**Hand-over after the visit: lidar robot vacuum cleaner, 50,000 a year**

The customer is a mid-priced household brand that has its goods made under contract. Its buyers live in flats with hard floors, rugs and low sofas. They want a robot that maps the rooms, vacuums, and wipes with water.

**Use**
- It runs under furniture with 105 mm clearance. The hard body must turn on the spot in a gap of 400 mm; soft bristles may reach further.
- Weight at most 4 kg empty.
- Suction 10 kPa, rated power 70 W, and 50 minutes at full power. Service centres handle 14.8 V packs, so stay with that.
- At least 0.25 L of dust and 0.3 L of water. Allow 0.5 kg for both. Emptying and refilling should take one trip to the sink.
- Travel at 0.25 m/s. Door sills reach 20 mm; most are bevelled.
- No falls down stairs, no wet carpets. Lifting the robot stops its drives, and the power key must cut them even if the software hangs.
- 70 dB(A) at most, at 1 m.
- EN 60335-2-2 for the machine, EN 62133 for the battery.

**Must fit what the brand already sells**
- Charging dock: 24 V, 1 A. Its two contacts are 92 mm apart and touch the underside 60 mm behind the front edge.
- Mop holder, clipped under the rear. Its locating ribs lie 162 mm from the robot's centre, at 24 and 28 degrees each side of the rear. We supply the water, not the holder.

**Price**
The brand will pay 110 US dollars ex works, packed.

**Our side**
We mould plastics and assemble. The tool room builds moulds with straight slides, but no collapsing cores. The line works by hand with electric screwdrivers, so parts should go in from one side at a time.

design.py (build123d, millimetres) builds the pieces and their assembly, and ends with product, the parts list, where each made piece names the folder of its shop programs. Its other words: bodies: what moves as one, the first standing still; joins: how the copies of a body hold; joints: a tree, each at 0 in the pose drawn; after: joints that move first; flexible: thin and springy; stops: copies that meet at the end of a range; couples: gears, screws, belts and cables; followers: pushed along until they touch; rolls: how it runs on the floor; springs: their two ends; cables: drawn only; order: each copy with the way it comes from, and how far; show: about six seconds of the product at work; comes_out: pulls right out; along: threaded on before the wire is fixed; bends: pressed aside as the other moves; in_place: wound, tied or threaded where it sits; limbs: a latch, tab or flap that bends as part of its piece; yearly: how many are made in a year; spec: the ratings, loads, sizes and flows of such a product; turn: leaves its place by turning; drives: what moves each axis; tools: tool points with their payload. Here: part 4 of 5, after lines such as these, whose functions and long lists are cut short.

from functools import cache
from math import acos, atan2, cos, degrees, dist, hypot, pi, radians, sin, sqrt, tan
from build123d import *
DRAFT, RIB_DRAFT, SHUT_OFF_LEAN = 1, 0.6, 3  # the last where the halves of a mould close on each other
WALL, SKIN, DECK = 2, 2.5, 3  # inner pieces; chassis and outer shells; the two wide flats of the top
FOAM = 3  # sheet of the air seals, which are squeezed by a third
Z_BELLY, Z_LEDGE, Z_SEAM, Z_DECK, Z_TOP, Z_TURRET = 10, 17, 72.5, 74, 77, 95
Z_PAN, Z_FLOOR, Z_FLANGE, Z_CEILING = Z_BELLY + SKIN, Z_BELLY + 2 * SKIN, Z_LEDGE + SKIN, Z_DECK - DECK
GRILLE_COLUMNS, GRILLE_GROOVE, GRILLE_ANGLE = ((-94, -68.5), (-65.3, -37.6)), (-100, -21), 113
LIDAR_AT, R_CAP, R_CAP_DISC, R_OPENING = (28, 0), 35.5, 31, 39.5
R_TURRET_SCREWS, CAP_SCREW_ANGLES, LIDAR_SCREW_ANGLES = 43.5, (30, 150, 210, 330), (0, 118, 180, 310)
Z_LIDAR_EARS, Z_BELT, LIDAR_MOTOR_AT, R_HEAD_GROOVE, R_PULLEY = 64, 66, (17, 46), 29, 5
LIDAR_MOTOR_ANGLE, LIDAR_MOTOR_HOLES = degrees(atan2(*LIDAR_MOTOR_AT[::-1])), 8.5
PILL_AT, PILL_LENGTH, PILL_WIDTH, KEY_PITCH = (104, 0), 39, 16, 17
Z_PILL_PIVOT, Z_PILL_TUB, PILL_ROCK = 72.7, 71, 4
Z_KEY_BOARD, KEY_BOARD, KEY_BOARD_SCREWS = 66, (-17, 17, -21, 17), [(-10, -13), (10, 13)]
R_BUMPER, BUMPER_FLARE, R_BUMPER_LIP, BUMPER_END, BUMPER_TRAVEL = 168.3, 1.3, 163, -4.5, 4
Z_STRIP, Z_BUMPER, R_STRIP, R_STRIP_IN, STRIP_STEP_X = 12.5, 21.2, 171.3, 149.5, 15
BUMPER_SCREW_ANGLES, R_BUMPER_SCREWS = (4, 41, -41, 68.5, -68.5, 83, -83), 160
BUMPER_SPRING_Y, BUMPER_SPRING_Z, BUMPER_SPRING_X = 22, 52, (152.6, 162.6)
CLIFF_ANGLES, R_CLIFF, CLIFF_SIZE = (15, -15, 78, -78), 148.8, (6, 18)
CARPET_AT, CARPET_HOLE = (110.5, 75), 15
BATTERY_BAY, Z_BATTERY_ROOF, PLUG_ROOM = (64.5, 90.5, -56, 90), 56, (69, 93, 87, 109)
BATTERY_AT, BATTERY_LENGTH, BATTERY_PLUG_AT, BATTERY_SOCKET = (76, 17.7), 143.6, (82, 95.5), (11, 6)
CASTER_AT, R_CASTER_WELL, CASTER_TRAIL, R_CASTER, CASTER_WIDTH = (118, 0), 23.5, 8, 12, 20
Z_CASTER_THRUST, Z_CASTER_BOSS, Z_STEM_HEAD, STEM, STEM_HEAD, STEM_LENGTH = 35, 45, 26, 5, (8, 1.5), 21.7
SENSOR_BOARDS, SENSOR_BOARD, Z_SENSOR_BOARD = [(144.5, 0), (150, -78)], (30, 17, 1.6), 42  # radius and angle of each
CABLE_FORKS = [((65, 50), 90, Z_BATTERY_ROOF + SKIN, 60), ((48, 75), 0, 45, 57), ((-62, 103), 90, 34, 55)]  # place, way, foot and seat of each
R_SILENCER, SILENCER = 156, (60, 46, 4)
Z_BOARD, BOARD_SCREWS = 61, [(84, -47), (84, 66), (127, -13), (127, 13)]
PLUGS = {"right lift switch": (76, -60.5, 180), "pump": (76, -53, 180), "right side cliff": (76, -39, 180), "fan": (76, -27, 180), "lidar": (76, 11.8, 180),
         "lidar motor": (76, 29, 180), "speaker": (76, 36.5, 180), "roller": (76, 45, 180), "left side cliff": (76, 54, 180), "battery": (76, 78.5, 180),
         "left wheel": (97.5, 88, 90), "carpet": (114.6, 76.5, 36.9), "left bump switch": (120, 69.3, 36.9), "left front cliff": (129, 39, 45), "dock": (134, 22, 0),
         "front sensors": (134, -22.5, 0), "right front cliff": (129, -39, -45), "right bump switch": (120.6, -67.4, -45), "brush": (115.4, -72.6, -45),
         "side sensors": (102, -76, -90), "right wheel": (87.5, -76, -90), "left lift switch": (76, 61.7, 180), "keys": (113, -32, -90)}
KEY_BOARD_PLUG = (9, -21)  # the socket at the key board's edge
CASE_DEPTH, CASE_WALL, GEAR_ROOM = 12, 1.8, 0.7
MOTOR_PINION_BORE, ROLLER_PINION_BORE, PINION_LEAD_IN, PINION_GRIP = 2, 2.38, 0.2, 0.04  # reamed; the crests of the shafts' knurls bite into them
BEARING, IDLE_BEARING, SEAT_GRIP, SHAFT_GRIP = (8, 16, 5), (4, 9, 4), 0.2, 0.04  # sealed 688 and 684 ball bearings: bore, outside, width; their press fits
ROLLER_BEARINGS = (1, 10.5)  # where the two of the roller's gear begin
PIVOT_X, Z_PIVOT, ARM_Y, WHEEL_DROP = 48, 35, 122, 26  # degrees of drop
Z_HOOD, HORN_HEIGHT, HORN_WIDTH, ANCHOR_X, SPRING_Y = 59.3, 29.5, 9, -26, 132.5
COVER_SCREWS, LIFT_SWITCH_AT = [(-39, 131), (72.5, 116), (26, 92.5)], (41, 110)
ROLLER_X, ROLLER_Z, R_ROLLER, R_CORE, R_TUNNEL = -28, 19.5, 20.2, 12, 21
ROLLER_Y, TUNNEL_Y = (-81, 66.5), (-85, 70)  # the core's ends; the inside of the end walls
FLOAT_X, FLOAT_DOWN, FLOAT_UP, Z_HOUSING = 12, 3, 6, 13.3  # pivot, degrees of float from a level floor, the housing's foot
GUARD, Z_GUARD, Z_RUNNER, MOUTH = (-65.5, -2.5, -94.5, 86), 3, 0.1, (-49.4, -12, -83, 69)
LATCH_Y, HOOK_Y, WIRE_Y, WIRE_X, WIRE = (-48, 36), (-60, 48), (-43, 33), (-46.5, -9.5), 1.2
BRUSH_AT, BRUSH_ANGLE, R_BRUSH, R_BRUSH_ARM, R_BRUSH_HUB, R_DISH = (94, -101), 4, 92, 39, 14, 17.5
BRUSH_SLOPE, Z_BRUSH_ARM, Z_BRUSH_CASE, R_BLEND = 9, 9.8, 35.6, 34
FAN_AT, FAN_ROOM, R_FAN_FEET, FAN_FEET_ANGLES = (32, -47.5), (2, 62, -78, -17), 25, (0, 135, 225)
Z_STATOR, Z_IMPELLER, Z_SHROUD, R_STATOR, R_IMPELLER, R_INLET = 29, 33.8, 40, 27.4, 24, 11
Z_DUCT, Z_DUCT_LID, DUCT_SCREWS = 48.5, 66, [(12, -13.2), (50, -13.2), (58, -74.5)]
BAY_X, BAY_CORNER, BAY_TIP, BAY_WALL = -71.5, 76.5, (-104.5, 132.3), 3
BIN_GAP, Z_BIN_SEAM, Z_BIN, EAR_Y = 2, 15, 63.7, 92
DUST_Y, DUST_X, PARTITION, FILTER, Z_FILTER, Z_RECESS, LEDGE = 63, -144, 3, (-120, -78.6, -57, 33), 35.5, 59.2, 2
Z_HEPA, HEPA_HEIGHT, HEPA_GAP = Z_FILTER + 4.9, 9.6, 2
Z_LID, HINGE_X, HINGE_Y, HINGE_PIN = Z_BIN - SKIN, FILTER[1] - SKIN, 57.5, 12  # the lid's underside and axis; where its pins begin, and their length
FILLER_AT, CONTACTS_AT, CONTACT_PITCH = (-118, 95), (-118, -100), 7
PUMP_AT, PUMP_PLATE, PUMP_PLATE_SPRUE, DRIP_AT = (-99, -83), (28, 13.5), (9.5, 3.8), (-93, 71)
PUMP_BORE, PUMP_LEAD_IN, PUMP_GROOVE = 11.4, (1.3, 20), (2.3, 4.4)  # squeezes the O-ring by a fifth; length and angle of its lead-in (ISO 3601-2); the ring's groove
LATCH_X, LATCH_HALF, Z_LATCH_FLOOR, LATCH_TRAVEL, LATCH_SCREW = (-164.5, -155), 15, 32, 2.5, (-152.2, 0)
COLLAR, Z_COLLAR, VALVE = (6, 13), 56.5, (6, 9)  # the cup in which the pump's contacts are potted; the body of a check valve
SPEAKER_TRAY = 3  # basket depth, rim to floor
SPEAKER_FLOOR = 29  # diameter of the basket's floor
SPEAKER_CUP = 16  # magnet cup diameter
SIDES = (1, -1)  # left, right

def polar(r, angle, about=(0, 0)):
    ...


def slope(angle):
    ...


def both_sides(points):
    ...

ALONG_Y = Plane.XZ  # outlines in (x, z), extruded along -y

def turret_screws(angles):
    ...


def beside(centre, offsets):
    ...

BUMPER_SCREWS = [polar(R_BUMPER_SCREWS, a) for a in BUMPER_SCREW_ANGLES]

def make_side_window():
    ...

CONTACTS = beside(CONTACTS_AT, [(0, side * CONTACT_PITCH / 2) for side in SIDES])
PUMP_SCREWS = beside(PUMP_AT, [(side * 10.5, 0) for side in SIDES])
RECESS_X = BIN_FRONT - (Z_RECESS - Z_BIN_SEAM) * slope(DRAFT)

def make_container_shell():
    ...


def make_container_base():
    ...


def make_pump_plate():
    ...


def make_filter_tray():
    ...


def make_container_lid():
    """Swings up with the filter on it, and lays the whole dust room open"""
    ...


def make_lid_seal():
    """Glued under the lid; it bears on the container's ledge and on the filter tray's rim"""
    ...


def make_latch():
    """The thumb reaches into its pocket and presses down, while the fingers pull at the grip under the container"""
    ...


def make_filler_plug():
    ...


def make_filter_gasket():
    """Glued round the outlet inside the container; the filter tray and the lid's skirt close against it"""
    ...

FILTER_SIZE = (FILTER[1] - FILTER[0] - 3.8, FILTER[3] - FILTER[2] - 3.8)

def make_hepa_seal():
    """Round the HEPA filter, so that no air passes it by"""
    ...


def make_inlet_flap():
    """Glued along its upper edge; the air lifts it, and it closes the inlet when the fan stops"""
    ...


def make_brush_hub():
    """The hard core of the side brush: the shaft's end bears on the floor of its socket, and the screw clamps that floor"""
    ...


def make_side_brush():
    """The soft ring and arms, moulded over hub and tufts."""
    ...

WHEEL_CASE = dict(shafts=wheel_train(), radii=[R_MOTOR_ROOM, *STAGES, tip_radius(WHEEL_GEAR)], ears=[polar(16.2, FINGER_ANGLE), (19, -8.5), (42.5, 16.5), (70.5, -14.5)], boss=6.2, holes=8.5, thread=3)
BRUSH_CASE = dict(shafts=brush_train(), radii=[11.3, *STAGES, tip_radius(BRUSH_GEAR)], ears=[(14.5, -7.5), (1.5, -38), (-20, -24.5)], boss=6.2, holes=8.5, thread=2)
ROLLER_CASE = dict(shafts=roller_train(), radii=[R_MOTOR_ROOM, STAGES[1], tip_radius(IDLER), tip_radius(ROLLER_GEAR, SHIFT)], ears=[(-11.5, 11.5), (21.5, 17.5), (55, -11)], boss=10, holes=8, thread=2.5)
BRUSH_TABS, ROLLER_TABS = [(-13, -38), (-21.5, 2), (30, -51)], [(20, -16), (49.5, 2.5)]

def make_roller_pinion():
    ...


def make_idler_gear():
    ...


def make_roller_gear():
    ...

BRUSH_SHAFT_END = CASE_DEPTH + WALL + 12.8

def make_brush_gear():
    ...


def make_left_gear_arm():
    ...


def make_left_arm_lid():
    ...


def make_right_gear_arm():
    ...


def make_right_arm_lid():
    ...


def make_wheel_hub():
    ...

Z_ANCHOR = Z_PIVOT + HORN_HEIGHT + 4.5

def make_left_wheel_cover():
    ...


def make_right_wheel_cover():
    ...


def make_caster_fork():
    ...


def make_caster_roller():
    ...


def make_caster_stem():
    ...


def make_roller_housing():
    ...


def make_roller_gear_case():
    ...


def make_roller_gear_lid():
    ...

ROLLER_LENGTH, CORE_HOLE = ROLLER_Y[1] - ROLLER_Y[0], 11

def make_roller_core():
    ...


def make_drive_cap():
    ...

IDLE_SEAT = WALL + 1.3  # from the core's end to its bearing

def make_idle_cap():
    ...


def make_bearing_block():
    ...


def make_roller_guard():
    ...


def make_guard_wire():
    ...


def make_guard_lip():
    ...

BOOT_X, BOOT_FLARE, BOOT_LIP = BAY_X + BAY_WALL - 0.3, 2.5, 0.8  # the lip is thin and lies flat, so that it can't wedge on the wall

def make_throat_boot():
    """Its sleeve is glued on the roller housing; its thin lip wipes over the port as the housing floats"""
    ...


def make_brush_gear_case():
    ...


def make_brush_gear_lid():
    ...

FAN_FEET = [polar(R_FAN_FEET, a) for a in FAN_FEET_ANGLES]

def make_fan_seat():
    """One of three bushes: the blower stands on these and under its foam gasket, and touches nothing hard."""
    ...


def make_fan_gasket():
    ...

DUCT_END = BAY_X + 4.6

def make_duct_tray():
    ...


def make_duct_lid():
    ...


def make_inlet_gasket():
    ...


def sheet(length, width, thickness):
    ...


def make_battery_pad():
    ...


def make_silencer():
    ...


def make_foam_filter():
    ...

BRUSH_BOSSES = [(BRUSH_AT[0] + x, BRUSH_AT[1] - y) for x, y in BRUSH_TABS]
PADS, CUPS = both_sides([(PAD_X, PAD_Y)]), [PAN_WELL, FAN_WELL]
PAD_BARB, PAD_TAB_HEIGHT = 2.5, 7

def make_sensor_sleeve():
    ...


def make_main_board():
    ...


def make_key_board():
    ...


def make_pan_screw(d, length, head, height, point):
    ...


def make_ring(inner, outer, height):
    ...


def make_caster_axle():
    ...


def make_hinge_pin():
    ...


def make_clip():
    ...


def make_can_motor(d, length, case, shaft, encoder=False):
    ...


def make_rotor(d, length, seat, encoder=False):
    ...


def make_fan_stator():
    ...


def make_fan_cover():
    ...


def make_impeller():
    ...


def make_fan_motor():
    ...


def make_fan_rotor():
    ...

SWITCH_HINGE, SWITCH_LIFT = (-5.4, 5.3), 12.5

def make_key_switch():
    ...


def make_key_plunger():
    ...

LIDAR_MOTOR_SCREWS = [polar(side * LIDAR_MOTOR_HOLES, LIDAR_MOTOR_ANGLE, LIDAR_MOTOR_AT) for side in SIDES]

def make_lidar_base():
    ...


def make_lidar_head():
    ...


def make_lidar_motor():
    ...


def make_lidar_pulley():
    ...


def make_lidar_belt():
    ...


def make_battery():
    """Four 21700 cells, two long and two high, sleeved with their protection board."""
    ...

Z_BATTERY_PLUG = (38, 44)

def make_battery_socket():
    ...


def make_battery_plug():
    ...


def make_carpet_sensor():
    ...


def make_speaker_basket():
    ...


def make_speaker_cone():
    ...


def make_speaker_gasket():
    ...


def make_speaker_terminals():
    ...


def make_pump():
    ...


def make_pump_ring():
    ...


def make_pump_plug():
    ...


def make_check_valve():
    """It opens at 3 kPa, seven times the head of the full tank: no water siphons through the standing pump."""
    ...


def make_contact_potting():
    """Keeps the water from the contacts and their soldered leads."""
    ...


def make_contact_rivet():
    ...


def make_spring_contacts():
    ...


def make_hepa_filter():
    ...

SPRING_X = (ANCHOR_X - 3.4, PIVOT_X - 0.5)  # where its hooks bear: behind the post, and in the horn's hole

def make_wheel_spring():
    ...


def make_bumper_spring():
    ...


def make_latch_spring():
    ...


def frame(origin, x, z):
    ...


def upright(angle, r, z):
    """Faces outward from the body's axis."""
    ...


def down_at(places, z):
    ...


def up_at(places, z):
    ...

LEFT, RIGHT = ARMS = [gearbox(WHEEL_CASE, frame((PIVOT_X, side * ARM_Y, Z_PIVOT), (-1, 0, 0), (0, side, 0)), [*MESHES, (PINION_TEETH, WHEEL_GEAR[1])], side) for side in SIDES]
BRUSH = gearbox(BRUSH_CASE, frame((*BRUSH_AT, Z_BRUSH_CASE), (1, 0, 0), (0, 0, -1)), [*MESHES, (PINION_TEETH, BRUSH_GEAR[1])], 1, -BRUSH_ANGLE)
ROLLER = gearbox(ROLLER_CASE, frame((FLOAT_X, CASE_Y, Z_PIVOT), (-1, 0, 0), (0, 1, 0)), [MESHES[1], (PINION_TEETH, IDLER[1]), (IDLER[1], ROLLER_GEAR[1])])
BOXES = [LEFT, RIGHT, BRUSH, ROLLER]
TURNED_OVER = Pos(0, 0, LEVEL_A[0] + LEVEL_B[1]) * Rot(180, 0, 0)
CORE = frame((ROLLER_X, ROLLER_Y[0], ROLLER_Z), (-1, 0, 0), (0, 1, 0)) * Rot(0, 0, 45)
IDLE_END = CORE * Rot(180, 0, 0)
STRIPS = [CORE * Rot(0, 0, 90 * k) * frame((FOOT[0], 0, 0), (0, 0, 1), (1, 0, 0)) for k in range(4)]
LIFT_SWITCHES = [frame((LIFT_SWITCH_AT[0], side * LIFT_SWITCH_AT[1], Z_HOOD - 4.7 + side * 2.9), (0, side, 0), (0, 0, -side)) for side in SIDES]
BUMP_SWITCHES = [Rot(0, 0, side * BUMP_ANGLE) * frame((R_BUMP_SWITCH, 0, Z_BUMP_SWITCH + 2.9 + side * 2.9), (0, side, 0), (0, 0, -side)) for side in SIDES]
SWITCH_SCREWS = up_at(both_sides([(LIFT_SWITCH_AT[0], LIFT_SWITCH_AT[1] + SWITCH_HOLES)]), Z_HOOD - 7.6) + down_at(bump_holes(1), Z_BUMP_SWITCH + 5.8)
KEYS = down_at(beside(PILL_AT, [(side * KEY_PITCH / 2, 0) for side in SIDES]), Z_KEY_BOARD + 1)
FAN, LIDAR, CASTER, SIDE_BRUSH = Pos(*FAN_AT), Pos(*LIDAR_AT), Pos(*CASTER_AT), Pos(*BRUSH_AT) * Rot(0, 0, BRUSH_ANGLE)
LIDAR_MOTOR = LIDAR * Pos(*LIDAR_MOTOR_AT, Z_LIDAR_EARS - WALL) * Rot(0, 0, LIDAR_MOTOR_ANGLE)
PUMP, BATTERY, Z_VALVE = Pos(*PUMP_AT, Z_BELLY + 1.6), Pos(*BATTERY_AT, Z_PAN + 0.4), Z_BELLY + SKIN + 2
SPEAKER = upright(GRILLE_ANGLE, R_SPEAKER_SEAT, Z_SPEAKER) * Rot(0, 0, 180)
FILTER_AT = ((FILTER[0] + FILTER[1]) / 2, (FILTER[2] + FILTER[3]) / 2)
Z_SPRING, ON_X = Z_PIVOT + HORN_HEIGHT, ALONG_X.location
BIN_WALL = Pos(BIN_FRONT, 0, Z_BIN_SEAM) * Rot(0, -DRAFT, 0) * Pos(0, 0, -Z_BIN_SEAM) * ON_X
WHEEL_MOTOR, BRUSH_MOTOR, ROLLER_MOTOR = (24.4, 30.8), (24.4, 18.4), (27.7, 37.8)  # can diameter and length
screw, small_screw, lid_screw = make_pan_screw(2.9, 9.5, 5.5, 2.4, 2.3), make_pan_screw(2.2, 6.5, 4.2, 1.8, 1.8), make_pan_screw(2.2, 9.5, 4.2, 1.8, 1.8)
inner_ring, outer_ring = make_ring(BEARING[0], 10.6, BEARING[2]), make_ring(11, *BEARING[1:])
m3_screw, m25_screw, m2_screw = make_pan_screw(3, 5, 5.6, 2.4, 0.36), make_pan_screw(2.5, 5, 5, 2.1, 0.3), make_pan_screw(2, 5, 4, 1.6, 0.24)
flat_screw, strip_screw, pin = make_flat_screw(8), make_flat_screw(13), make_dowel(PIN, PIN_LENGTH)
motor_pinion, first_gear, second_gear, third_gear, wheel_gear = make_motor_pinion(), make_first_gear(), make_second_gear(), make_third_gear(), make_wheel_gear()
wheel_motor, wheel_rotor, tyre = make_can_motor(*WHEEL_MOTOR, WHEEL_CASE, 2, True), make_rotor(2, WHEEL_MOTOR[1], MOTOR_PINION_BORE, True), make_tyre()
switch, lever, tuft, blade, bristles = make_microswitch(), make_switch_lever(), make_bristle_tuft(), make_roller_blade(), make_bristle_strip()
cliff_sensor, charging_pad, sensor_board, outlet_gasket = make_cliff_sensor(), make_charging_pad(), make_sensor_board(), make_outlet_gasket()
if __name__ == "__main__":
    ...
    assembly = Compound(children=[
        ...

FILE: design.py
        Pos() * make_side_window(),  # Side window-1
        *[at * strip_screw for at in up_at(BUMPER_SCREWS, Z_STRIP)],  # Strip screw
        *[Pos(BUMPER_SPRING_X[0], side * BUMPER_SPRING_Y, BUMPER_SPRING_Z) * ON_X * make_bumper_spring() for side in SIDES],  # Bumper spring
        *[at * switch for at in LIFT_SWITCHES + BUMP_SWITCHES],  # Microswitch
        *[at * lever for at in LIFT_SWITCHES + BUMP_SWITCHES],  # Switch lever
        *[at * make_pan_screw(1.8, 10, 3.4, 1.5, 1.4) for at in SWITCH_SCREWS],  # Switch screw
        # wheel modules, and the gears and screws that all four gear cases share
        LEFT["place"] * make_left_gear_arm(),  # Left gear arm-1
        RIGHT["place"] * make_right_gear_arm(),  # Right gear arm-1
        LEFT["place"] * make_left_arm_lid(),  # Left arm lid-1
        RIGHT["place"] * make_right_arm_lid(),  # Right arm lid-1
        Pos() * make_left_wheel_cover(),  # Left wheel cover-1
        Pos() * make_right_wheel_cover(),  # Right wheel cover-1
        *[box["motor"] * wheel_motor for box in ARMS],  # Wheel motor
        *[box["motor"] * wheel_rotor for box in ARMS],  # Wheel rotor
        *[box["gears"][0] * motor_pinion for box in BOXES[:3]],  # Motor pinion
        *[box["gears"][1] * first_gear for box in BOXES[:3]],  # First gear
        *[box["gears"][2] * TURNED_OVER * second_gear for box in BOXES[:3]],  # Second gear
        ROLLER["gears"][1] * second_gear,  # Second gear-4
        *[box["gears"][3] * third_gear for box in BOXES[:3]],  # Third gear
        *[box["gears"][4] * wheel_gear for box in ARMS],  # Wheel gear
        *[box["gears"][4] * Pos(0, 0, -6) * inner_ring for box in ARMS],  # Axle bearing inner
        *[box["gears"][4] * Pos(0, 0, -6) * outer_ring for box in ARMS],  # Axle bearing outer
        *[box["gears"][4] * make_wheel_hub() for box in ARMS],  # Wheel hub
        *[box["gears"][4] * tyre for box in ARMS],  # Tyre
        *[box["gears"][4] * up_at([(0, 0)], -15)[0] * screw for box in ARMS],  # Wheel screw
        *[at * pin for box in BOXES for at in box["pins"]],  # Gear pin
        *[at * m3_screw for box in ARMS for at in box["motor_screws"]],  # Wheel motor screw
        *[at * lid_screw for box in BOXES for at in box["lid_screws"]],  # Lid screw
        *[at * screw for at in down_at(both_sides(COVER_SCREWS), Z_PIVOT + WALL)],  # Cover screw
        *[Pos(SPRING_X[0], side * SPRING_Y, Z_SPRING) * ON_X * make_wheel_spring() for side in SIDES],  # Wheel spring
        *[at * make_ring(3.2, 7, 0.5) for at in down_at(both_sides([(ANCHOR_X, SPRING_Y)]), Z_ANCHOR)],  # Anchor washer
        *[at * screw for at in down_at(both_sides([(ANCHOR_X, SPRING_Y)]), Z_ANCHOR + 0.5)],  # Anchor screw
        # caster
        CASTER * make_caster_fork(),  # Caster fork-1
        CASTER * Pos(-CASTER_TRAIL, 0, R_CASTER) * Rot(90, 0, 0) * make_caster_roller(),  # Caster roller-1
        CASTER * Pos(-CASTER_TRAIL, 13, R_CASTER) * Rot(90, 0, 0) * make_caster_axle(),  # Caster axle-1
        CASTER * Pos(0, 0, Z_STEM_HEAD) * make_caster_stem(),  # Caster stem-1
        CASTER * Pos(0, 0, Z_CASTER_BOSS + 0.12) * make_clip(),  # Caster clip-1
        # main roller
        Pos() * make_roller_housing(),  # Roller housing-1
        ROLLER["place"] * make_roller_gear_case(),  # Roller gear case-1
        ROLLER["place"] * make_roller_gear_lid(),  # Roller gear lid-1
        *[ROLLER["place"] * at * lid_screw for at in down_at(ROLLER_TABS, CASE_DEPTH)],  # Case screw
        ROLLER["motor"] * make_can_motor(*ROLLER_MOTOR, ROLLER_CASE, 2.3),  # Roller motor-1
        ROLLER["motor"] * make_rotor(2.3, ROLLER_MOTOR[1], ROLLER_PINION_BORE),  # Roller rotor-1
        *[at * m25_screw for at in ROLLER["motor_screws"]],  # Roller motor screw
        ROLLER["gears"][0] * make_roller_pinion(),  # Roller pinion-1
        ROLLER["gears"][2] * make_idler_gear(),  # Idler gear-1
        ROLLER["gears"][3] * make_roller_gear(),  # Roller gear-1
        *[ROLLER["gears"][3] * Pos(0, 0, z) * inner_ring for z in ROLLER_BEARINGS],  # Roller bearing inner
        *[ROLLER["gears"][3] * Pos(0, 0, z) * outer_ring for z in ROLLER_BEARINGS],  # Roller bearing outer
        CORE * make_roller_core(),  # Roller core-1
        *[at * blade for at in STRIPS[::2]],  # Roller blade
        *[at * bristles for at in STRIPS[1::2]],  # Bristle strip
        CORE * Pos(0, 0, ROLLER_LENGTH) * make_drive_cap(),  # Drive cap-1
        IDLE_END * make_idle_cap(),  # Idle cap-1
        IDLE_END * Pos(0, 0, IDLE_SEAT) * make_ring(IDLE_BEARING[0], 5.6, IDLE_BEARING[2]),  # Idle bearing inner-1
        IDLE_END * Pos(0, 0, IDLE_SEAT) * make_ring(6, *IDLE_BEARING[1:]),  # Idle bearing outer-1
        frame((ROLLER_X, TUNNEL_Y[0] + 1.7, ROLLER_Z), (1, 0, 0), (0, -1, 0)) * make_bearing_block(),  # Bearing block-1
        Pos() * make_roller_guard(),  # Roller guard-1
        *[Pos(0, y) * make_guard_wire() for y in WIRE_Y],  # Guard wire
        Pos(MOUTH[0], MOUTH[3]) * ALONG_Y.location * make_guard_lip(),  # Guard lip-1
        Pos(BOOT_X, 0) * ON_X * make_throat_boot(),  # Throat boot-1
        Pos(BAY_X - FOAM, 0) * ON_X * make_inlet_gasket(),  # Inlet gasket-1
        # side brush
        BRUSH["place"] * make_brush_gear_case(),  # Brush gear case-1
        BRUSH["place"] * make_brush_gear_lid(),  # Brush gear lid-1
        BRUSH["motor"] * make_can_motor(*BRUSH_MOTOR, BRUSH_CASE, 2),  # Brush motor-1
        BRUSH["motor"] * make_rotor(2, BRUSH_MOTOR[1], MOTOR_PINION_BORE),  # Brush rotor-1
        *[at * m2_screw for at in BRUSH["motor_screws"]],  # Brush motor screw
        BRUSH["gears"][4] * make_brush_gear(),  # Brush gear-1
        *[at * screw for at in down_at(BRUSH_BOSSES, Z_BRUSH_CASE - CASE_DEPTH)],  # Gearbox screw
        SIDE_BRUSH * make_brush_hub(),  # Brush hub-1
        SIDE_BRUSH * make_side_brush(),  # Side brush-1
        *[SIDE_BRUSH * Rot(0, 0, 120 * k) * tuft for k in range(3)],  # Bristle tuft
        up_at([BRUSH_AT], Z_BRUSH_CASE - BRUSH_SHAFT_END - WALL)[0] * screw,  # Brush screw-1
        # fan and ducts
        *[FAN * at * make_fan_seat() for at in down_at(FAN_FEET, Z_FLOOR)],  # Fan seat
        FAN * make_fan_stator(),  # Fan stator-1
        FAN * Pos(0, 0, Z_STATOR) * make_fan_motor(),  # Fan motor-1
        FAN * make_fan_rotor(),  # Fan rotor-1
        FAN * make_impeller(),  # Impeller-1
        FAN * make_fan_cover(),  # Fan cover-1
        FAN * Pos(0, 0, Z_DUCT - FOAM) * make_fan_gasket(),  # Fan gasket-1
        Pos() * make_duct_tray(),  # Duct tray-1
        Pos() * make_duct_lid(),  # Duct lid-1
        *[at * screw for at in down_at(DUCT_SCREWS, Z_DUCT + WALL)],  # Duct screw
        *[Pos(x - FOAM, 0) * ON_X * outlet_gasket for x in (DUCT_END, BAY_X)],  # Outlet gasket
        upright(-GRILLE_ANGLE, R_SILENCER, Z_FLOOR + SILENCER[1] / 2) * make_silencer(),  # Silencer-1
        # lidar
        LIDAR * make_lidar_base(),  # Lidar base-1
        LIDAR * make_lidar_head(),  # Lidar head-1
        LIDAR * Pos(0, 0, Z_LIDAR_EARS - 7) * make_ring(20, 23.8, 7),  # Lidar bearing inner-1
        LIDAR * Pos(0, 0, Z_LIDAR_EARS - 7) * make_ring(24.2, 32, 7),  # Lidar bearing outer-1
        LIDAR_MOTOR * make_lidar_motor(),  # Lidar motor-1
        *[LIDAR * at * m2_screw for at in down_at(LIDAR_MOTOR_SCREWS, Z_LIDAR_EARS)],  # Lidar motor screw
        LIDAR_MOTOR * make_lidar_pulley(),  # Lidar pulley-1
        Pos(*LIDAR_AT, Z_BELT) * Rot(0, 0, LIDAR_MOTOR_ANGLE) * make_lidar_belt(),  # Lidar belt-1
        *[at * small_screw for at in up_at(turret_screws(LIDAR_SCREW_ANGLES), Z_LIDAR_EARS - WALL)],  # Lidar screw
        # container
        Pos() * make_container_shell(),  # Container shell-1
        Pos() * make_container_base(),  # Container base-1
        Pos() * make_container_lid(),  # Container lid-1
        *[Pos(HINGE_X, side * HINGE_Y, Z_LID) * Rot(-90 * side, 0, 0) * make_hinge_pin() for side in SIDES],  # Hinge pin
        Pos(0, 0, Z_LID - FOAM) * make_lid_seal(),  # Lid seal-1
        Pos() * make_filter_tray(),  # Filter tray-1
        BIN_WALL * Pos(0, 0, -FOAM) * make_filter_gasket(),  # Filter gasket-1
        BIN_WALL * Pos(0, 0, -1) * make_inlet_flap(),  # Inlet flap-1
        Pos(*FILTER_AT, Z_FILTER + 1.5) * sheet(*FILTER_SIZE, 0.4),  # Filter mesh-1
        Pos(*FILTER_AT, Z_FILTER + 1.9) * make_foam_filter(),  # Foam filter-1
        Pos(*FILTER_AT, Z_HEPA) * make_hepa_filter(),  # HEPA filter-1
        Pos(*FILTER_AT, Z_HEPA + 5) * make_hepa_seal(),  # HEPA seal-1
        Pos(*FILLER_AT, Z_BIN) * make_filler_plug(),  # Filler plug-1
        Pos() * make_latch(),  # Latch-1
        Pos(sum(LATCH_X) / 2, 0, Z_LATCH_FLOOR) * make_latch_spring(),  # Latch spring-1
        Pos(*LATCH_SCREW, Z_BIN - 3) * make_ring(3.2, 9, 0.8),  # Latch washer-1
        Pos(*LATCH_SCREW, Z_BIN - 2.2) * small_screw,  # Latch screw-1
        PUMP * make_pump(),  # Water pump-1
        PUMP * Pos(0, 0, sum(PUMP_GROOVE) / 2) * make_pump_ring(),  # Pump ring-1
        PUMP * make_pump_plug(),  # Pump plug-1
        *[at * make_check_valve() for at in down_at(both_sides([DRIP_AT]), Z_VALVE)],  # Check valve
        Pos(*PUMP_AT, Z_BELLY) * make_pump_plate(),  # Pump plate-1

        *[at * flat_screw for at in up_at(PUMP_SCREWS, Z_BELLY)],  # Pump screw
        *[at * make_contact_rivet() for at in down_at(CONTACTS, Z_BIN)],  # Pump contact
        Pos() * make_contact_potting(),  # Contact potting-1
        Pos(*CONTACTS_AT) * make_spring_contacts(),  # Spring contacts-1
        # electrics
        BATTERY * make_battery(),  # Battery-1
        BATTERY * Pos(0, -BATTERY_LENGTH / 2, 21.5) * ALONG_Y.location * make_battery_pad(),  # Battery pad-1
        Pos(*BATTERY_PLUG_AT) * make_battery_socket(),  # Battery socket-1
        Pos(*BATTERY_PLUG_AT) * make_battery_plug(),  # Battery plug-1
        Pos(0, 0, Z_BOARD) * make_main_board(),  # Main board-1
        *[at * small_screw for at in down_at(BOARD_SCREWS, Z_BOARD + 1.6)],  # Board screw
        Pos(*PILL_AT, Z_KEY_BOARD) * make_key_board(),  # Key board-1
        *[at * small_screw for at in up_at(beside(PILL_AT, KEY_BOARD_SCREWS), Z_KEY_BOARD)],  # Key board screw
        *[at * make_key_switch() for at in KEYS],  # Key switch
        *[at * make_key_plunger() for at in KEYS],  # Key plunger
        *[upright(angle, r, Z_SENSOR_BOARD + SENSOR_BOARD[1] / 2) * sensor_board for r, angle in SENSOR_BOARDS],  # Sensor board
        *[Rot(0, 0, a) * Pos(R_CLIFF, 0, Z_FLANGE) * cliff_sensor for a in CLIFF_ANGLES],  # Cliff sensor
        Pos(*CARPET_AT, Z_PAN + 0.5) * make_sensor_sleeve(),  # Sensor sleeve-1
        Pos(*CARPET_AT, Z_PAN + 1.5) * make_carpet_sensor(),  # Carpet sensor-1
        *[at * charging_pad for at in down_at(PADS, Z_BELLY + 0.1)],  # Charging pad
        SPEAKER * make_speaker_basket(),  # Speaker basket-1
        SPEAKER * make_speaker_cone(),  # Speaker cone-1
        SPEAKER * make_speaker_gasket(),  # Speaker gasket-1
        SPEAKER * make_speaker_terminals(),  # Speaker terminals-1
    ])


# ---- Cables and hoses
X, Y, UP, DOWN, REAR = [1, 0, 0], [0, 1, 0], [0, 0, 1], [0, 0, -1], [-1, 0, 0]
PLUS, MINUS, BUNDLE, SIGNAL, HOSE = "red plastic", "black plastic", "black rubber", "grey plastic", "clear"
BEND, Z_PLUG = 3.5, Z_BOARD + 4  # radius of a bend, in diameters; height of the sockets' mouths
ENCODER_SOCKET, SWITCH_PINS = (9.75, 0, -WHEEL_MOTOR[1] - 5.3), [(0, -5, 2.9), (-5.08, -5, 2.9)]


def against(way):
    return [-v for v in way]


def point(place, *local):
    return [round(v, 3) for v in (place * Pos(*local)).position]


def off(place, end, way, run):
    """The last straight of a cable, toward its end on a part."""
    return [point(place, *(Vector(end) + Vector(way).normalized() * run)), point(place, *end)]


def plug(name, run, aside=0):
    x, y, facing = PLUGS[name]
    return off(Pos(x, y, Z_PLUG) * Rot(0, 0, facing), (0, aside, 0), X, run)[::-1]


def terminal(motor, side):
    return side * motor[0] / 3, 0, -motor[1] - 2


def sensor_socket(k, run):
    r, angle = SENSOR_BOARDS[k]
    return off(Rot(0, 0, angle), (r - 1.5, 0, Z_SENSOR_BOARD + SENSOR_BOARD[1]), UP, run)


def cliff_socket(k, run):
    return off(Rot(0, 0, CLIFF_ANGLES[k]), (R_CLIFF - 1.3, 0, Z_FLANGE + 18), UP, run)


def speaker_pad(side, run):
    return off(SPEAKER, (side * SPEAKER_CUP / 10, -(SPEAKER_FLOOR + SPEAKER_CUP) / 4, -SPEAKER_TRAY - 1.3), DOWN, run)


def cable(d, finish, *corners, on="frame", to=None, slack=0):
    """A run from corner to corner, with each corner rounded; over the length slack it hangs free before its moving end."""
    corners, r = [Vector(corner) for corner in corners], BEND * d
    ways = [(b - a).normalized() for a, b in zip(corners, corners[1:])]
    through = [(corners[0], ways[0])]
    for corner, come, go in zip(corners[1:], ways, ways[1:]):
        turn = radians(come.get_angle(go))
        side, start, steps = (go - come * cos(turn)).normalized(), corner - come * r * tan(turn / 2), int(turn / 0.7) + 1
        through += [(start + (come * sin(t) + side * (1 - cos(t))) * r, come * cos(t) + side * sin(t)) for t in (turn * k / steps for k in range(steps + 1))]
    through = [(at, way) for at, way in through if (at - corners[-1]).length > slack] + [(corners[-1], ways[-1])]
    through = [[on, [round(v, 3) for v in at], [round(v, 3) for v in way]] for at, way in through]
    through[-1][0] = to or on
    return {"d": d, "finish": finish, "through": through}


def pack_wire(finish, pin):
    """Hangs in a loop beside the pack, so that the pack comes out before it is unplugged."""
    (x, y), end = BATTERY_PLUG_AT, BATTERY_AT[1] + BATTERY_LENGTH / 2
    down, up, back = PLUG_ROOM[0] + 3.8 + 1.8 * pin, x + 3 * pin, y + 10.9
    return cable(1.5, finish, (down, end, 50), (down, back, 50), (up - 1, back, 15.5), (up, y, 15.5), (up, y, Z_BATTERY_PLUG[0]))


def battery_wire(finish, pin):
    (x, y, _), (x0, y0) = PLUGS["battery"], BATTERY_PLUG_AT
    lane, turn, z = y0 - 2 - 1.8 * pin, x - 7.2 + 1.8 * pin, Z_BOARD + 7.4
    return cable(1.5, finish, (x + 6, y + 3 * pin, Z_PLUG), (turn, y + 3 * pin, Z_PLUG), (turn, lane, z), (x0 + 3 * pin, lane, z), (x0 + 3 * pin, y0, Z_BOARD))


def key_wire(pin):
    """Leaves its plug level, and lies in a loop that lets the top be lifted and unplugged."""
    (x, y, _), z, step = PLUGS["keys"], Z_CEILING - 1, 0.9 * pin
    end, lane = PILL_AT[0] + KEY_BOARD_PLUG[0] - pin, x + 1.25 * pin
    loop = [(lane, y - 12), (lane, y - 32 - step), (x - 16 - step, y - 32 - step), (x - 16 - step, y + 4 + step)]
    return cable(0.7, SIGNAL, (lane, y, Z_PLUG), (lane, y - 6, Z_PLUG), *[(*at, z) for at in loop], (end, y + 4 + step, Z_KEY_BOARD + 2.5), (end, KEY_BOARD_PLUG[1], Z_KEY_BOARD + 2.5))


def speaker_wire(finish, side):
    """Lies in the three forks, 13 clear of the lidar's pulley and under its belt."""
    (x0, y0, z0), (x1, y1, z1), (x2, y2, z2) = [(*at, seat + 1.1 + 0.5 * side) for at, _, _, seat in CABLE_FORKS]
    start, _ = plug("speaker", 2, -0.5 * side)
    corners = [(x0, start[1], Z_PLUG), (x0, y0 - 4, z0), (x0, y1, z0), (x1 + 5, y1, z1), (x1 - 8, y1, z1), (x2 + 8, y2 - 16, z0 + 1), (x2, y2 - 7, z2), (x2, y2 + 7, z2)]
    return cable(0.8, finish, start, *corners, *speaker_pad(side, 4))


def pump_wire(finish, side):
    """Lies in a loop on the bay's roof, so that the top can be lifted and unplugged."""
    z, step = Z_CEILING - 1.6, 0.6 * side
    loop = [(52, -59 + step), (-35 - step, -62 + step), (-35 - step, -5 - step), (-50 + step, -5 - step), (-50 + step, -82 + step)]
    return cable(0.9, finish, *plug("pump", 2, -step), *[(*at, z) for at in loop], *off(Pos(*CONTACTS_AT), (0, side, Z_CEILING - 1.7), X, 8))


def tank_wire(finish, k):
    """Long enough to be plugged before the tank is welded, and to let the pump out of its bore."""
    side, (x, y) = SIDES[k], CONTACTS[k]
    down = (-104 + side, -104 - side)
    return cable(1, finish, *off(PUMP, (-3.7, side, 37), UP, 5)[::-1], (*down, 53.6), (*down, 20), (x, y, 20), (x, y, Z_BIN - 4), on="container")


def valve_spigot(side, run):
    return off(Pos(DRIP_AT[0], side * DRIP_AT[1]), (0, 0, Z_VALVE + VALVE[1] + 3), UP, run)


CABLES = [
    # supply and keys
    *[wire(finish, pin) for wire in (pack_wire, battery_wire) for pin, finish in zip((-1, 0, 1), (PLUS, SIGNAL, MINUS))],
    *[key_wire(pin) for pin in range(-2, 3)],
    cable(1.4, PLUS, *plug("dock", 10, 1), *off(Pos(*PADS[0], Z_BELLY), (0, -10, PAD_TAB_HEIGHT), UP, 3)),
    cable(1.4, MINUS, *plug("dock", 9, -1), (110, -32, 36), *off(Pos(*PADS[1], Z_BELLY), (0, 10, PAD_TAB_HEIGHT), UP, 2)),
    # motors
    cable(3, BUNDLE, *plug("left wheel", 13), (62, 97, 68), *off(LEFT["motor"], ENCODER_SOCKET, X, 3), to="left arm", slack=12),
    cable(3, BUNDLE, *plug("right wheel", 11), (63, -87, 61), *off(RIGHT["motor"], ENCODER_SOCKET, X, 7), to="right arm", slack=12),
    cable(3, BUNDLE, *plug("fan", 10), (58, -24, 58), (59, -14, 52), (53, -3, 49), (25, -13, 47), (20, -20, 46), (9, -23, 41), (12, -17.5, 19), *off(FAN, (0, 13, Z_STATOR - 4), Y, 7)),
    cable(1.4, PLUS, *plug("roller", 4, -1), (47, 31, 53), *off(ROLLER["motor"], terminal(ROLLER_MOTOR, 1), X, 4), to="roller float"),
    cable(1.4, MINUS, *plug("roller", 3, 1), (56, 32, 57), *off(ROLLER["motor"], terminal(ROLLER_MOTOR, -1), Y, 3), to="roller float"),
    cable(0.8, PLUS, *plug("brush", 5, 0.5), *off(BRUSH["motor"], terminal(BRUSH_MOTOR, -1), against(Y), 6)),
    cable(0.8, MINUS, *plug("brush", 6, -0.5), *off(BRUSH["motor"], terminal(BRUSH_MOTOR, 1), against(Y), 15)),
    # the lidar's three leads hang in loops, so that the top can be lifted and unplugged
    cable(1, PLUS, *plug("lidar motor", 12, 0.6), (42, 29, 50), (42, 30, 18), *off(LIDAR_MOTOR, (0, 7, -14.8), DOWN, 29)),
    cable(1, MINUS, *plug("lidar motor", 17, -0.6), (55, 30, 18), *off(LIDAR_MOTOR, (0, -7, -14.8), DOWN, 29)),
    cable(1.8, SIGNAL, *plug("lidar", 14), (57, 19, 54), (55, 17, 18), (38, 15, 18), (38, 14, 49), (-12, 6, 49), *off(LIDAR * Pos(*polar(34, 150)), (-3, 0, Z_LIDAR_EARS - 5.5), REAR, 6)),
    # sensors, switches and speaker
    cable(2, SIGNAL, *plug("front sensors", 8), (141, -7, 67), *sensor_socket(0, 5)),
    cable(2, SIGNAL, *plug("side sensors", 3), (54, -135, 68), *sensor_socket(1, 7)),
    cable(1.8, SIGNAL, *plug("left front cliff", 6), *cliff_socket(0, 2)),
    cable(1.8, SIGNAL, *plug("right front cliff", 6), *cliff_socket(1, 2)),
    cable(1.8, SIGNAL, *plug("left side cliff", 13), (52, 140, 70), *cliff_socket(2, 5)),
    cable(1.8, SIGNAL, *plug("right side cliff", 5), (24, -140, 70), *cliff_socket(3, 5)),
    cable(0.9, PLUS, *plug("left lift switch", 2, -0.6), *off(LIFT_SWITCHES[0], SWITCH_PINS[0], (0, -3, -4), 7)),
    cable(0.9, MINUS, *plug("left lift switch", 5, 0.6), (31, 114, 62), *off(LIFT_SWITCHES[0], SWITCH_PINS[1], against(Y), 3)),
    cable(0.9, PLUS, *plug("left bump switch", 3, 0.6), *off(BUMP_SWITCHES[0], SWITCH_PINS[0], DOWN, 2)),
    cable(0.9, MINUS, *plug("left bump switch", 4, -0.6), *off(BUMP_SWITCHES[0], SWITCH_PINS[1], DOWN, 2)),
    cable(0.9, PLUS, *plug("right lift switch", 2, 0.6), *off(LIFT_SWITCHES[1], SWITCH_PINS[0], (0, -3, 4), 7)),
    cable(0.9, MINUS, *plug("right lift switch", 5, -0.6), (31, -114, 62), *off(LIFT_SWITCHES[1], SWITCH_PINS[1], against(Y), 3)),
    cable(0.9, PLUS, *plug("right bump switch", 3, -0.6), *off(BUMP_SWITCHES[1], SWITCH_PINS[0], UP, 2)),
    cable(0.9, MINUS, *plug("right bump switch", 4, 0.6), *off(BUMP_SWITCHES[1], SWITCH_PINS[1], UP, 2)),
    cable(1.8, SIGNAL, *plug("carpet", 10), *off(Pos(*CARPET_AT), (0, 0, Z_PAN + 14.5), UP, 2)),
    speaker_wire(PLUS, 1), speaker_wire(MINUS, -1),
    # the pump: to the spring contacts, on inside the container, and its two hoses to the check valves on the drip holes
    pump_wire(PLUS, 1), pump_wire(MINUS, -1), tank_wire(PLUS, 0), tank_wire(MINUS, 1),
    cable(3, HOSE, *off(PUMP, (0, 2.8, 36), UP, 12.2)[::-1], (-143, -67, 54), (-150, -12, 46), (-150, 14, 42), (-141, 70, 40), *valve_spigot(1, 12.5), on="container"),
    cable(3, HOSE, *off(PUMP, (0, -2.8, 36), UP, 11)[::-1], (-125, -88, 58), (-125, -72, 38), *valve_spigot(-1, 12.5), on="container"),
]


# ---- The product
def made(material, finish, *names, **more):
    return {name: {"folder": name.lower().replace(" ", "_"), "material": material, "finish": finish, **more} for name in names}


def standard(size, *names):
    return {name: {"bought": size} for name in names}


def unit(bought, material, finish, **parts):
    return {name.replace("_", " "): {"bought": bought, "material": material, "finish": finish, "grams": grams} for name, grams in parts.items()}


def tapped(pieces, name, d, pitch, places, depth):
    pieces[name]["threads"] = [{"male": False, "d": d, "pitch": pitch, "from": [*at, 0], "to": [*at, -depth]} for at in places]
    return pieces


PITCHES = {2: 0.4, 2.5: 0.45, 3: 0.5}


def can_motor(bought, case, **parts):
    return tapped(unit(bought, "steel", "zinc steel", **parts), list(parts)[0].replace("_", " "), case["thread"], PITCHES[case["thread"]], [(side * case["holes"], 0) for side in SIDES], 4)


def flat_screws(length, *names, material="steel", finish="zinc steel"):
    return {name: {"bought": f"countersunk thread-forming screw 2.2 x {length}, cross recess", "material": material, "finish": finish, "grams": round(0.03 * length, 1),
                   "threads": [{"male": True, "d": 2.2, "pitch": -1, "from": [0, 0, -1.2], "to": [0, 0, -length]}]} for name in names}


def copies(name, last, first=1):
    return [f"{name}-{k}" for k in range(first, last + 1)]


def share(name, key, k):
    """The copies of a shared piece that belong to gear case number k."""
    before = sum(len(box[key]) for box in BOXES[:k])
    return copies(name, before + len(BOXES[k][key]), before + 1)


def hinge(name, on, at, axis, **more):
    return {"name": name, "type": "hinge", "on": on, "moves": name, "at": list(at), "axis": axis, **more}


def put(way, travel, *names, **more):
    return {"put": [n for name in names for n in ([name] if isinstance(name, str) else name)], "from": list(way), "travel": travel, **more}


def group(name, first, *steps):
    return {"group": name, "steps": [{"put": [first]}, *steps]}


WHITE, BLACK, SMOKE, IVORY = "#f1f1f1 plastic", "#19191b plastic", "#47484c plastic", "#e9e4d4 plastic"
HANDS, DRIVES = ("Left", "Right"), ("left", "right", "brush", "roller")
CARRIERS = ("left arm", "right arm", "frame", "roller float")
GEARS = [["Motor pinion-1", "First gear-1", "Second gear-1", "Third gear-1", "Wheel gear-1"], ["Motor pinion-2", "First gear-2", "Second gear-2", "Third gear-2", "Wheel gear-2"],
         ["Motor pinion-3", "First gear-3", "Second gear-3", "Third gear-3", "Brush gear-1"], ["Roller pinion-1", "Second gear-4", "Idler gear-1", "Roller gear-1"]]
MOTORS = [["Wheel motor-1", "Wheel rotor-1"], ["Wheel motor-2", "Wheel rotor-2"], ["Brush motor-1", "Brush rotor-1"], ["Roller motor-1", "Roller rotor-1"]]
CASES = [["Left gear arm-1", "Left arm lid-1"], ["Right gear arm-1", "Right arm lid-1"], ["Brush gear case-1", "Brush gear lid-1"], ["Roller gear case-1", "Roller gear lid-1"]]
MOTOR_SCREWS = [copies("Wheel motor screw", 2), copies("Wheel motor screw", 4, 3), copies("Brush motor screw", 2), copies("Roller motor screw", 2)]
SHAFTS = [[f"{drive} rotor", *[f"{drive} gear {k}" for k in range(1, len(gears) - 1)], output] for drive, gears, output in zip(DRIVES, GEARS, ("left wheel", "right wheel", "side brush", "main roller"))]
SWITCHES = ("left lift switch", "right lift switch", "left bump switch", "right bump switch")
DETENTS, LID_OPEN = ("left detent", "right detent"), round(2 * degrees(atan2(RECESS_X - HINGE_X + SKIN * slope(DRAFT), SKIN)), 1)  # the lid opens until it lies on the front wall
SPEAKER_UNIT = "small loudspeaker 36 x 5.5, 8 ohm, 0.5 W"
FAN_UNIT = "suction blower with brushless DC motor 14.4 V 50 W, 46000 rpm, 10 kPa, with its own driver, on ball bearings, balanced to G2.5"
PUMP_UNIT = "sealed micro water pump 5 V 0.6 W, two outlets, with its O-ring and sealed plug"
CONNECTOR = "of a wire-to-wire connector, 3 poles, 3 mm pitch, 8 A, keyed and latching"
LIDAR_UNIT = "triangulation lidar module 360 degrees, 5 V, with rotary transformer and optical link"


def case_parts(k):
    return [*CASES[k], MOTORS[k][0], *share("Gear pin", "pins", k), *MOTOR_SCREWS[k], *share("Lid screw", "lid_screws", k)]


def case_steps(k, way):
    """A gear case is filled from its open side, the lower gears first."""
    gears = GEARS[k] if k == 3 else [GEARS[k][i] for i in (0, 1, 3, 2, 4)]
    if k == 3:  # the output gear goes in with its two bearings on it
        gears = [*gears[:-1], "@roller gear"]
    return [put(against(way), 45, MOTORS[k]), put(way, 20, MOTOR_SCREWS[k]), put(way, 15, gears[0]), put(way, 15, share("Gear pin", "pins", k)),
            *[put(way, 32, gear) for gear in gears[1:]], put(way, 20, CASES[k][1]), put(way, 15, share("Lid screw", "lid_screws", k))]


def wheel_steps(k):
    out, n = [0, SIDES[k], 0], k + 1
    return [group(f"wheel {n}", f"Wheel hub-{n}", {"put": [f"Tyre-{n}"], "in_place": "poured"}),  # injected round the hub
            group(f"wheel module {n}", CASES[k][0], put(out, 25, f"Axle bearing inner-{n}", f"Axle bearing outer-{n}"), *case_steps(k, out),
                  put(against(out), 30, f"@wheel {n}"), put(against(out), 20, f"Wheel screw-{n}")),
            group(f"wheel cover {n}", f"{HANDS[k]} wheel cover-1", put(DOWN, 30, f"Microswitch-{n}", f"Switch lever-{n}"), put(DOWN, 30, f"Switch screw-{n}"))]


product = {
    "name": "Lidar robot vacuum cleaner",
    "yearly": 50000,
    "pieces": {
        **made("PC-ABS", WHITE, "Chassis", "Bottom cover", "Top shell", "Top plate", "Bumper", "Bumper strip"),
        **made("ABS", WHITE, "Turret cap", "Battery hatch"),
        **made("PC", "#b4b4b6 plastic", "Button pill"),
        **made("PC", "#0b0b0c plastic", "Front window", "Side window"),
        **made("PC-ABS", BLACK, "Left wheel cover", "Right wheel cover", "Roller housing", "Roller guard", "Duct lid"), **made("PC-ABS", BLACK, "Duct tray", set=True),
        **made("PA6-GF30", BLACK, *[name[:-2] for case in CASES for name in case]),
        **made("ABS", BLACK, "Wheel hub", "Brush hub", "Roller core"),
        **made("acetal (POM)", IVORY, "First gear", "Third gear", "Idler gear"),
        **made("PA6", IVORY, "Second gear", "Wheel gear", "Roller gear", "Brush gear"),
        **made("acetal (POM)", BLACK, "Caster fork", "Bearing block", "Latch"),
        **made("PA6", BLACK, "Caster roller", "Drive cap", "Idle cap"),
        **made("brass C360", "brass", "Motor pinion", "Roller pinion"),
        **made("cold-heading steel C10C", "zinc steel", "Caster stem"),
        **made("brass C260", "nickel", "Charging pad"),
        **made("stainless steel 304", "stainless steel", "Guard wire"),
        **made("spring steel", "blackened steel", "Wheel spring"),
        **made("stainless steel 304", "stainless steel", "Bumper spring", "Latch spring"),
        **made("TPE", "black rubber", "Tyre", "Side brush", "Roller blade"),
        **made("rubber EPDM", "black rubber", "Throat boot", "Guard lip", "Fan seat", "Inlet flap", "Sensor sleeve"),
        **made("silicone", "grey rubber", "Filler plug"),
        **made("foam", "black", "Fan gasket", "Inlet gasket", "Outlet gasket", "Filter gasket", "Lid seal", "HEPA seal", "Silencer", "Foam filter", "Battery pad"),
        **made("PC", SMOKE, "Container base", "Container lid"), **made("PC", SMOKE, "Container shell", set=True),
        **made("ABS", "#cfcfcf plastic", "Filter tray", "Pump plate"),
        **made("FR4", "green", "Main board", "Key board", "Sensor board"),
        **standard("TAPPING 2.9x9.5", "Shell screw", "Wheel screw", "Cover screw", "Anchor screw", "Gearbox screw", "Brush screw", "Bottom screw", "Duct screw"),
        **standard("TAPPING 2.2x6.5", "Plate screw", "Cap screw", "Lidar screw", "Latch screw", "Board screw", "Key board screw"),
        **standard("TAPPING 2.2x9.5", "Lid screw", "Case screw"), **standard("TAPPING 1.8x10", "Switch screw"),
        # all metric threads are set with threadlocker
        **standard("ISO7045 M3x5", "Wheel motor screw"), **standard("ISO7045 M2.5x5", "Roller motor screw"), **standard("ISO7045 M2x5", "Brush motor screw", "Lidar motor screw"),
        **standard("ISO7089 M3", "Anchor washer"), **standard("ISO2338 2x14", "Gear pin"), **standard("DIN6799 4", "Caster clip"),
        **unit("knurled pin 3 x 26, straight knurl at one end", "stainless steel 304", "stainless steel", Caster_axle=1.4),
        **unit("knurled pin 2 x 12, straight knurl at one end", "stainless steel 304", "stainless steel", Hinge_pin=0.3),
        **standard("BEARING 688", "Axle bearing inner", "Axle bearing outer", "Roller bearing inner", "Roller bearing outer"),
        **unit("ball bearing 684-2RS, 4 x 9 x 4, sealed", "steel", "zinc steel", Idle_bearing_inner=0.3, Idle_bearing_outer=0.7),
        **flat_screws(8, "Hatch screw"), **flat_screws(13, "Strip screw"), **flat_screws(8, "Pump screw", material="stainless steel 304", finish="stainless steel"),
        **unit("large washer ISO7093 M3, 9 x 0.8", "steel", "zinc steel", Latch_washer=0.35),
        **can_motor("brushed DC motor 370, 12 V 3 W, 6000 rpm, 3 mN m, stall 1.4 A, with Hall encoder", WHEEL_CASE, Wheel_motor=62, Wheel_rotor=2),
        **can_motor("brushed DC motor 310, 12 V 1.5 W, 7500 rpm, 1.2 mN m, stall 0.6 A", BRUSH_CASE, Brush_motor=33, Brush_rotor=0.6),
        **can_motor("brushed DC motor 385, 12 V 11 W, 9500 rpm, 8 mN m, stall 4.3 A", ROLLER_CASE, Roller_motor=74, Roller_rotor=1.5),
        **unit(FAN_UNIT, "steel", "zinc steel", Fan_motor=46, Fan_rotor=2), **unit(FAN_UNIT, "PBT-GF30", BLACK, Fan_stator=11, Fan_cover=10, Impeller=8.5),
        **unit(LIDAR_UNIT, "ABS", "#0b0b0c plastic", Lidar_base=58, Lidar_head=62),
        **unit(LIDAR_UNIT, "steel", "zinc steel", Lidar_bearing_inner=6, Lidar_bearing_outer=11),
        **tapped(unit("brushed DC motor 300, 5 V 0.4 W, 2000 rpm, 0.6 mN m, with its belt pulley", "steel", "zinc steel", Lidar_motor=21, Lidar_pulley=1), "Lidar motor", 2, 0.4,
                 [(side * LIDAR_MOTOR_HOLES, 0) for side in SIDES], 3.5),
        "Lidar belt": {"bought": "round drive belt 1.5 mm, endless, 200 long", "material": "polyurethane", "finish": "black rubber", "grams": 0.4, "flexible": True},
        **unit("subminiature microswitch with lever, 13 x 6, 3 A", "pbt", "black plastic", Microswitch=0.5),
        **unit("subminiature microswitch with lever, 13 x 6, 3 A", "stainless steel 301", "stainless steel", Switch_lever=0.1),
        **unit("tactile switch 5.2 x 5.2 x 2.5, surface mount, 1.6 N", "pbt", "black plastic", Key_switch=0.1, Key_plunger=0.02),
        **unit("lithium-ion battery pack 14.8 V 5100 mAh, 4 cells 21700, with protection board and thermistor", "PVC", "#2a62b8 plastic", Battery=320),
        **unit(f"panel socket {CONNECTOR}", "PA6", "black plastic", Battery_socket=1.2), **unit(f"plug {CONNECTOR}", "PA6", "black plastic", Battery_plug=0.7),
        **unit("infrared cliff sensor module 3.3 V in a clear case", "PC", "#55565a plastic", Cliff_sensor=3),
        **unit("ultrasonic carpet sensor module 12 mm, 300 kHz, 5 V, with its own driver and an analogue output", "aluminium", "aluminium", Carpet_sensor=3),
        **unit(SPEAKER_UNIT, "zinc steel", "zinc steel", Speaker_basket=8.5), **unit(SPEAKER_UNIT, "grey board", "grey", Speaker_gasket=0.15),
        **unit(SPEAKER_UNIT, "epoxy board with solder pads", "green", Speaker_terminals=0.057),
        "Speaker cone": {"bought": SPEAKER_UNIT, "material": "paper or polyester film", "finish": "black", "grams": 0.26, "flexible": True},
        **unit(PUMP_UNIT, "PP", "grey plastic", Water_pump=14, Pump_plug=0.1), **unit(PUMP_UNIT, "rubber EPDM", "black rubber", Pump_ring=0.07),
        **unit("check valve for 3 mm hose, opens at 3 kPa", "PP", "grey plastic", Check_valve=0.25),
        **unit("potting resin, two-part epoxy", "epoxy resin", "black", Contact_potting=0.4),
        **unit("contact pin, gold-plated brass, head 5, shank 2", "brass", "gold", Pump_contact=0.2),
        **unit("spring-loaded connector, 2 poles, 1 A", "pbt", "black plastic", Spring_contacts=0.8),
        **unit("nylon bristle bundle 3 mm, fused at its root", "PA6", "#77777a plastic", Bristle_tuft=0.6),
        **unit("tufted nylon brush strip, 10 mm back, filaments of 0.15", "PA6", "#2c2c2e plastic", Bristle_strip=4),
        **unit("pleated HEPA filter 83 x 34 x 10", "paper", "white", HEPA_filter=8),
        **unit("nylon filter mesh, cut to size", "PA6", "grey", Filter_mesh=0.4),
    },
    "bodies": {
        "frame": ["Chassis-1"],
        "bumper": ["Bumper-1", "Bumper strip-1", "Front window-1", "Side window-1", *copies("Strip screw", len(BUMPER_SCREWS))],
        **{CARRIERS[k]: [*case_parts(k), f"Axle bearing outer-{k + 1}"] for k in range(2)},
        "roller float": [*case_parts(3), "Roller housing-1", *copies("Case screw", 2), "Bearing block-1", "Roller guard-1", *copies("Guard wire", 2), "Guard lip-1", "Throat boot-1",
                         *copies("Roller bearing outer", 2), "Idle bearing outer-1"],
        **{shaft: [gear] for shafts, gears in zip(SHAFTS, GEARS) for shaft, gear in zip(shafts[1:-1], gears[1:-1])},
        **{shafts[0]: [motor[1], gears[0]] for shafts, gears, motor in zip(SHAFTS, GEARS, MOTORS)},
        **{SHAFTS[k][-1]: [f"{name}-{k + 1}" for name in ("Wheel gear", "Axle bearing inner", "Wheel hub", "Tyre", "Wheel screw")] for k in range(2)},
        "side brush": ["Brush gear-1", "Brush hub-1", "Side brush-1", *copies("Bristle tuft", 3), "Brush screw-1"],
        "main roller": ["Roller gear-1", "Roller core-1", "Drive cap-1", "Idle cap-1", *copies("Roller blade", 2), *copies("Bristle strip", 2), *copies("Roller bearing inner", 2), "Idle bearing inner-1"],
        "caster swivel": ["Caster fork-1", "Caster axle-1", "Caster stem-1", "Caster clip-1"],
        "caster roller": ["Caster roller-1"],
        "fan": ["Fan rotor-1", "Impeller-1"],
        "lidar": ["Lidar head-1", "Lidar bearing inner-1"],
        "lidar rotor": ["Lidar pulley-1"],
        "container": ["Container shell-1", "Container base-1", *copies("Hinge pin", 2), "Filter gasket-1", "Inlet flap-1", "Filler plug-1", "Latch spring-1", "Latch washer-1", "Latch screw-1",
                      "Water pump-1", "Pump ring-1", "Pump plug-1", "Pump plate-1", *copies("Pump screw", 2), *copies("Pump contact", 2), "Contact potting-1", *copies("Check valve", 2)],
        "lid": ["Container lid-1", "Lid seal-1", "Filter tray-1", "Filter mesh-1", "Foam filter-1", "HEPA filter-1", "HEPA seal-1"],
        "latch": ["Latch-1"],
        "buttons": ["Button pill-1"],
        "power key": ["Key plunger-1"],
        "home key": ["Key plunger-2"],
        **{name: [f"Switch lever-{k + 1}"] for k, name in enumerate(SWITCHES)},
    },
    "joins": [
        # the welds are ultrasonic; those of the tank and the duct, which must be tight, melt a bead that is moulded on the rim
        ["Front window-1", "Bumper-1", "weld"], ["Side window-1", "Bumper-1", "weld"],
        ["Container base-1", "Container shell-1", "weld"], ["Duct lid-1", "Duct tray-1", "weld"],
        *[[gears[0], motor[1], "press"] for gears, motor in zip(GEARS, MOTORS)],
        *[[pin, CASES[k][0], "press"] for k in range(4) for pin in share("Gear pin", "pins", k)],
        *[join for k in range(2) for join in ([f"Tyre-{k + 1}", f"Wheel hub-{k + 1}", "overmould"], [f"Axle bearing outer-{k + 1}", CASES[k][0], "press"],
                                              [f"Guard wire-{k + 1}", "Roller guard-1", "glue"], [f"Charging pad-{k + 1}", "Bottom cover-1", "snap"],
                                              [f"Pump contact-{k + 1}", "Container shell-1", "glue"], [f"Key switch-{k + 1}", "Key board-1", "solder"],
                                              [f"Roller bearing outer-{k + 1}", CASES[3][k], "press"], [f"Roller bearing inner-{k + 1}", "Roller gear-1", "press"],
                                              [f"Hinge pin-{k + 1}", "Container shell-1", "press"], [f"Check valve-{k + 1}", "Container base-1", "press"])],
        *[["Side brush-1", insert, "overmould"] for insert in ("Brush hub-1", *copies("Bristle tuft", 3))],
        ["Idle bearing inner-1", "Idle cap-1", "press"], ["Idle bearing outer-1", "Bearing block-1", "press"],
        *[[seat, on, "press"] for seat in copies("Fan seat", 3) for on in ("Chassis-1", "Fan stator-1")],
        *[[sensor, "Chassis-1", "glue"] for sensor in copies("Cliff sensor", 4)], ["Sensor sleeve-1", "Chassis-1", "press"],
        ["Battery socket-1", "Chassis-1", "snap"], ["Battery plug-1", "Battery socket-1", "snap"], ["Battery pad-1", "Battery-1", "glue"],
        ["Throat boot-1", "Roller housing-1", "glue"], ["Inlet gasket-1", "Chassis-1", "glue"],
        ["Carpet sensor-1", "Sensor sleeve-1", "press"], ["Caster stem-1", "Caster fork-1", "press"], ["Caster axle-1", "Caster fork-1", "press"],
        ["Drive cap-1", "Roller core-1", "glue"], ["Idle cap-1", "Roller core-1", "glue"], ["Roller guard-1", "Roller housing-1", "snap"], ["Guard lip-1", "Roller guard-1", "glue"],
        ["Fan gasket-1", "Duct tray-1", "glue"],
        ["Outlet gasket-1", "Duct tray-1", "glue"], ["Outlet gasket-2", "Chassis-1", "glue"], ["Inlet flap-1", "Container shell-1", "glue"],
        ["Filter gasket-1", "Container shell-1", "glue"], ["HEPA seal-1", "HEPA filter-1", "glue"],
        ["Lid seal-1", "Container lid-1", "glue"], ["Filter tray-1", "Container lid-1", "snap"], ["Contact potting-1", "Container shell-1", "glue"],
        ["Filler plug-1", "Container shell-1", "press"], ["Pump ring-1", "Container base-1", "press"], ["Spring contacts-1", "Top shell-1", "glue"],
    ],
    "joints": [
        *[hinge(CARRIERS[k], "frame", point(BOXES[k]["place"], 0, 0, 0), Y, range=[-WHEEL_DROP, 0], lifted=True) for k in range(2)],
        hinge("roller float", "frame", point(ROLLER["place"], 0, 0, 0), Y, range=[-FLOAT_DOWN, FLOAT_UP], holds_by="load", lifted=True),
        *[hinge(shaft, carrier, point(place, 0, 0, 7), UP if box is BRUSH else Y) for box, carrier, shafts in zip(BOXES, CARRIERS, SHAFTS) for shaft, place in zip(shafts, box["gears"])],
        hinge("caster swivel", "frame", (*CASTER_AT, Z_CASTER_THRUST), UP),
        hinge("caster roller", "caster swivel", (CASTER_AT[0] - CASTER_TRAIL, 0, R_CASTER), Y),
        hinge("fan", "frame", (*FAN_AT, Z_STATOR), UP),
        hinge("lidar", "frame", (*LIDAR_AT, Z_BELT), UP),
        hinge("lidar rotor", "frame", point(LIDAR_MOTOR, 0, 0, 4), UP),
        hinge("buttons", "frame", (*PILL_AT, Z_PILL_PIVOT), Y, range=[-PILL_ROCK, PILL_ROCK]),
        *[{"name": name, "type": "slide", "on": "frame", "moves": name, "at": point(at, 0, 0, 1.6), "axis": UP, "range": [-0.5, 0]} for name, at in zip(("power key", "home key"), KEYS)],
        {"name": "bumper", "type": "slide", "on": "frame", "moves": "bumper", "at": [R_BUMPER_SCREWS, 0, Z_FLANGE], "axis": X, "range": [-BUMPER_TRAVEL, 0]},  # it also sways by BUMPER_SWAY
        *[hinge(name, "frame", point(at, *SWITCH_HINGE, 2.9), [0, 0, side], range=[0, 10.5]) for name, at, side in zip(SWITCHES, LIFT_SWITCHES + BUMP_SWITCHES, SIDES * 2)],
        {"name": "container", "type": "slide", "on": "frame", "moves": "container", "at": [-110, 0, Z_PAN], "axis": REAR, "range": [0, 110], "comes_out": True, "after": {"latch": -LATCH_TRAVEL}},
        hinge("lid", "container", (HINGE_X, 0, Z_LID), Y, range=[0, LID_OPEN], after={"latch": -LATCH_TRAVEL, "container": 110}, holds_by=["Container lid-1", "Container shell-1"]),
        {"name": "latch", "type": "slide", "on": "container", "moves": "latch", "at": [sum(LATCH_X) / 2, 0, Z_LATCH_FLOOR + 8], "axis": UP, "range": [-LATCH_TRAVEL, 0]},
    ],
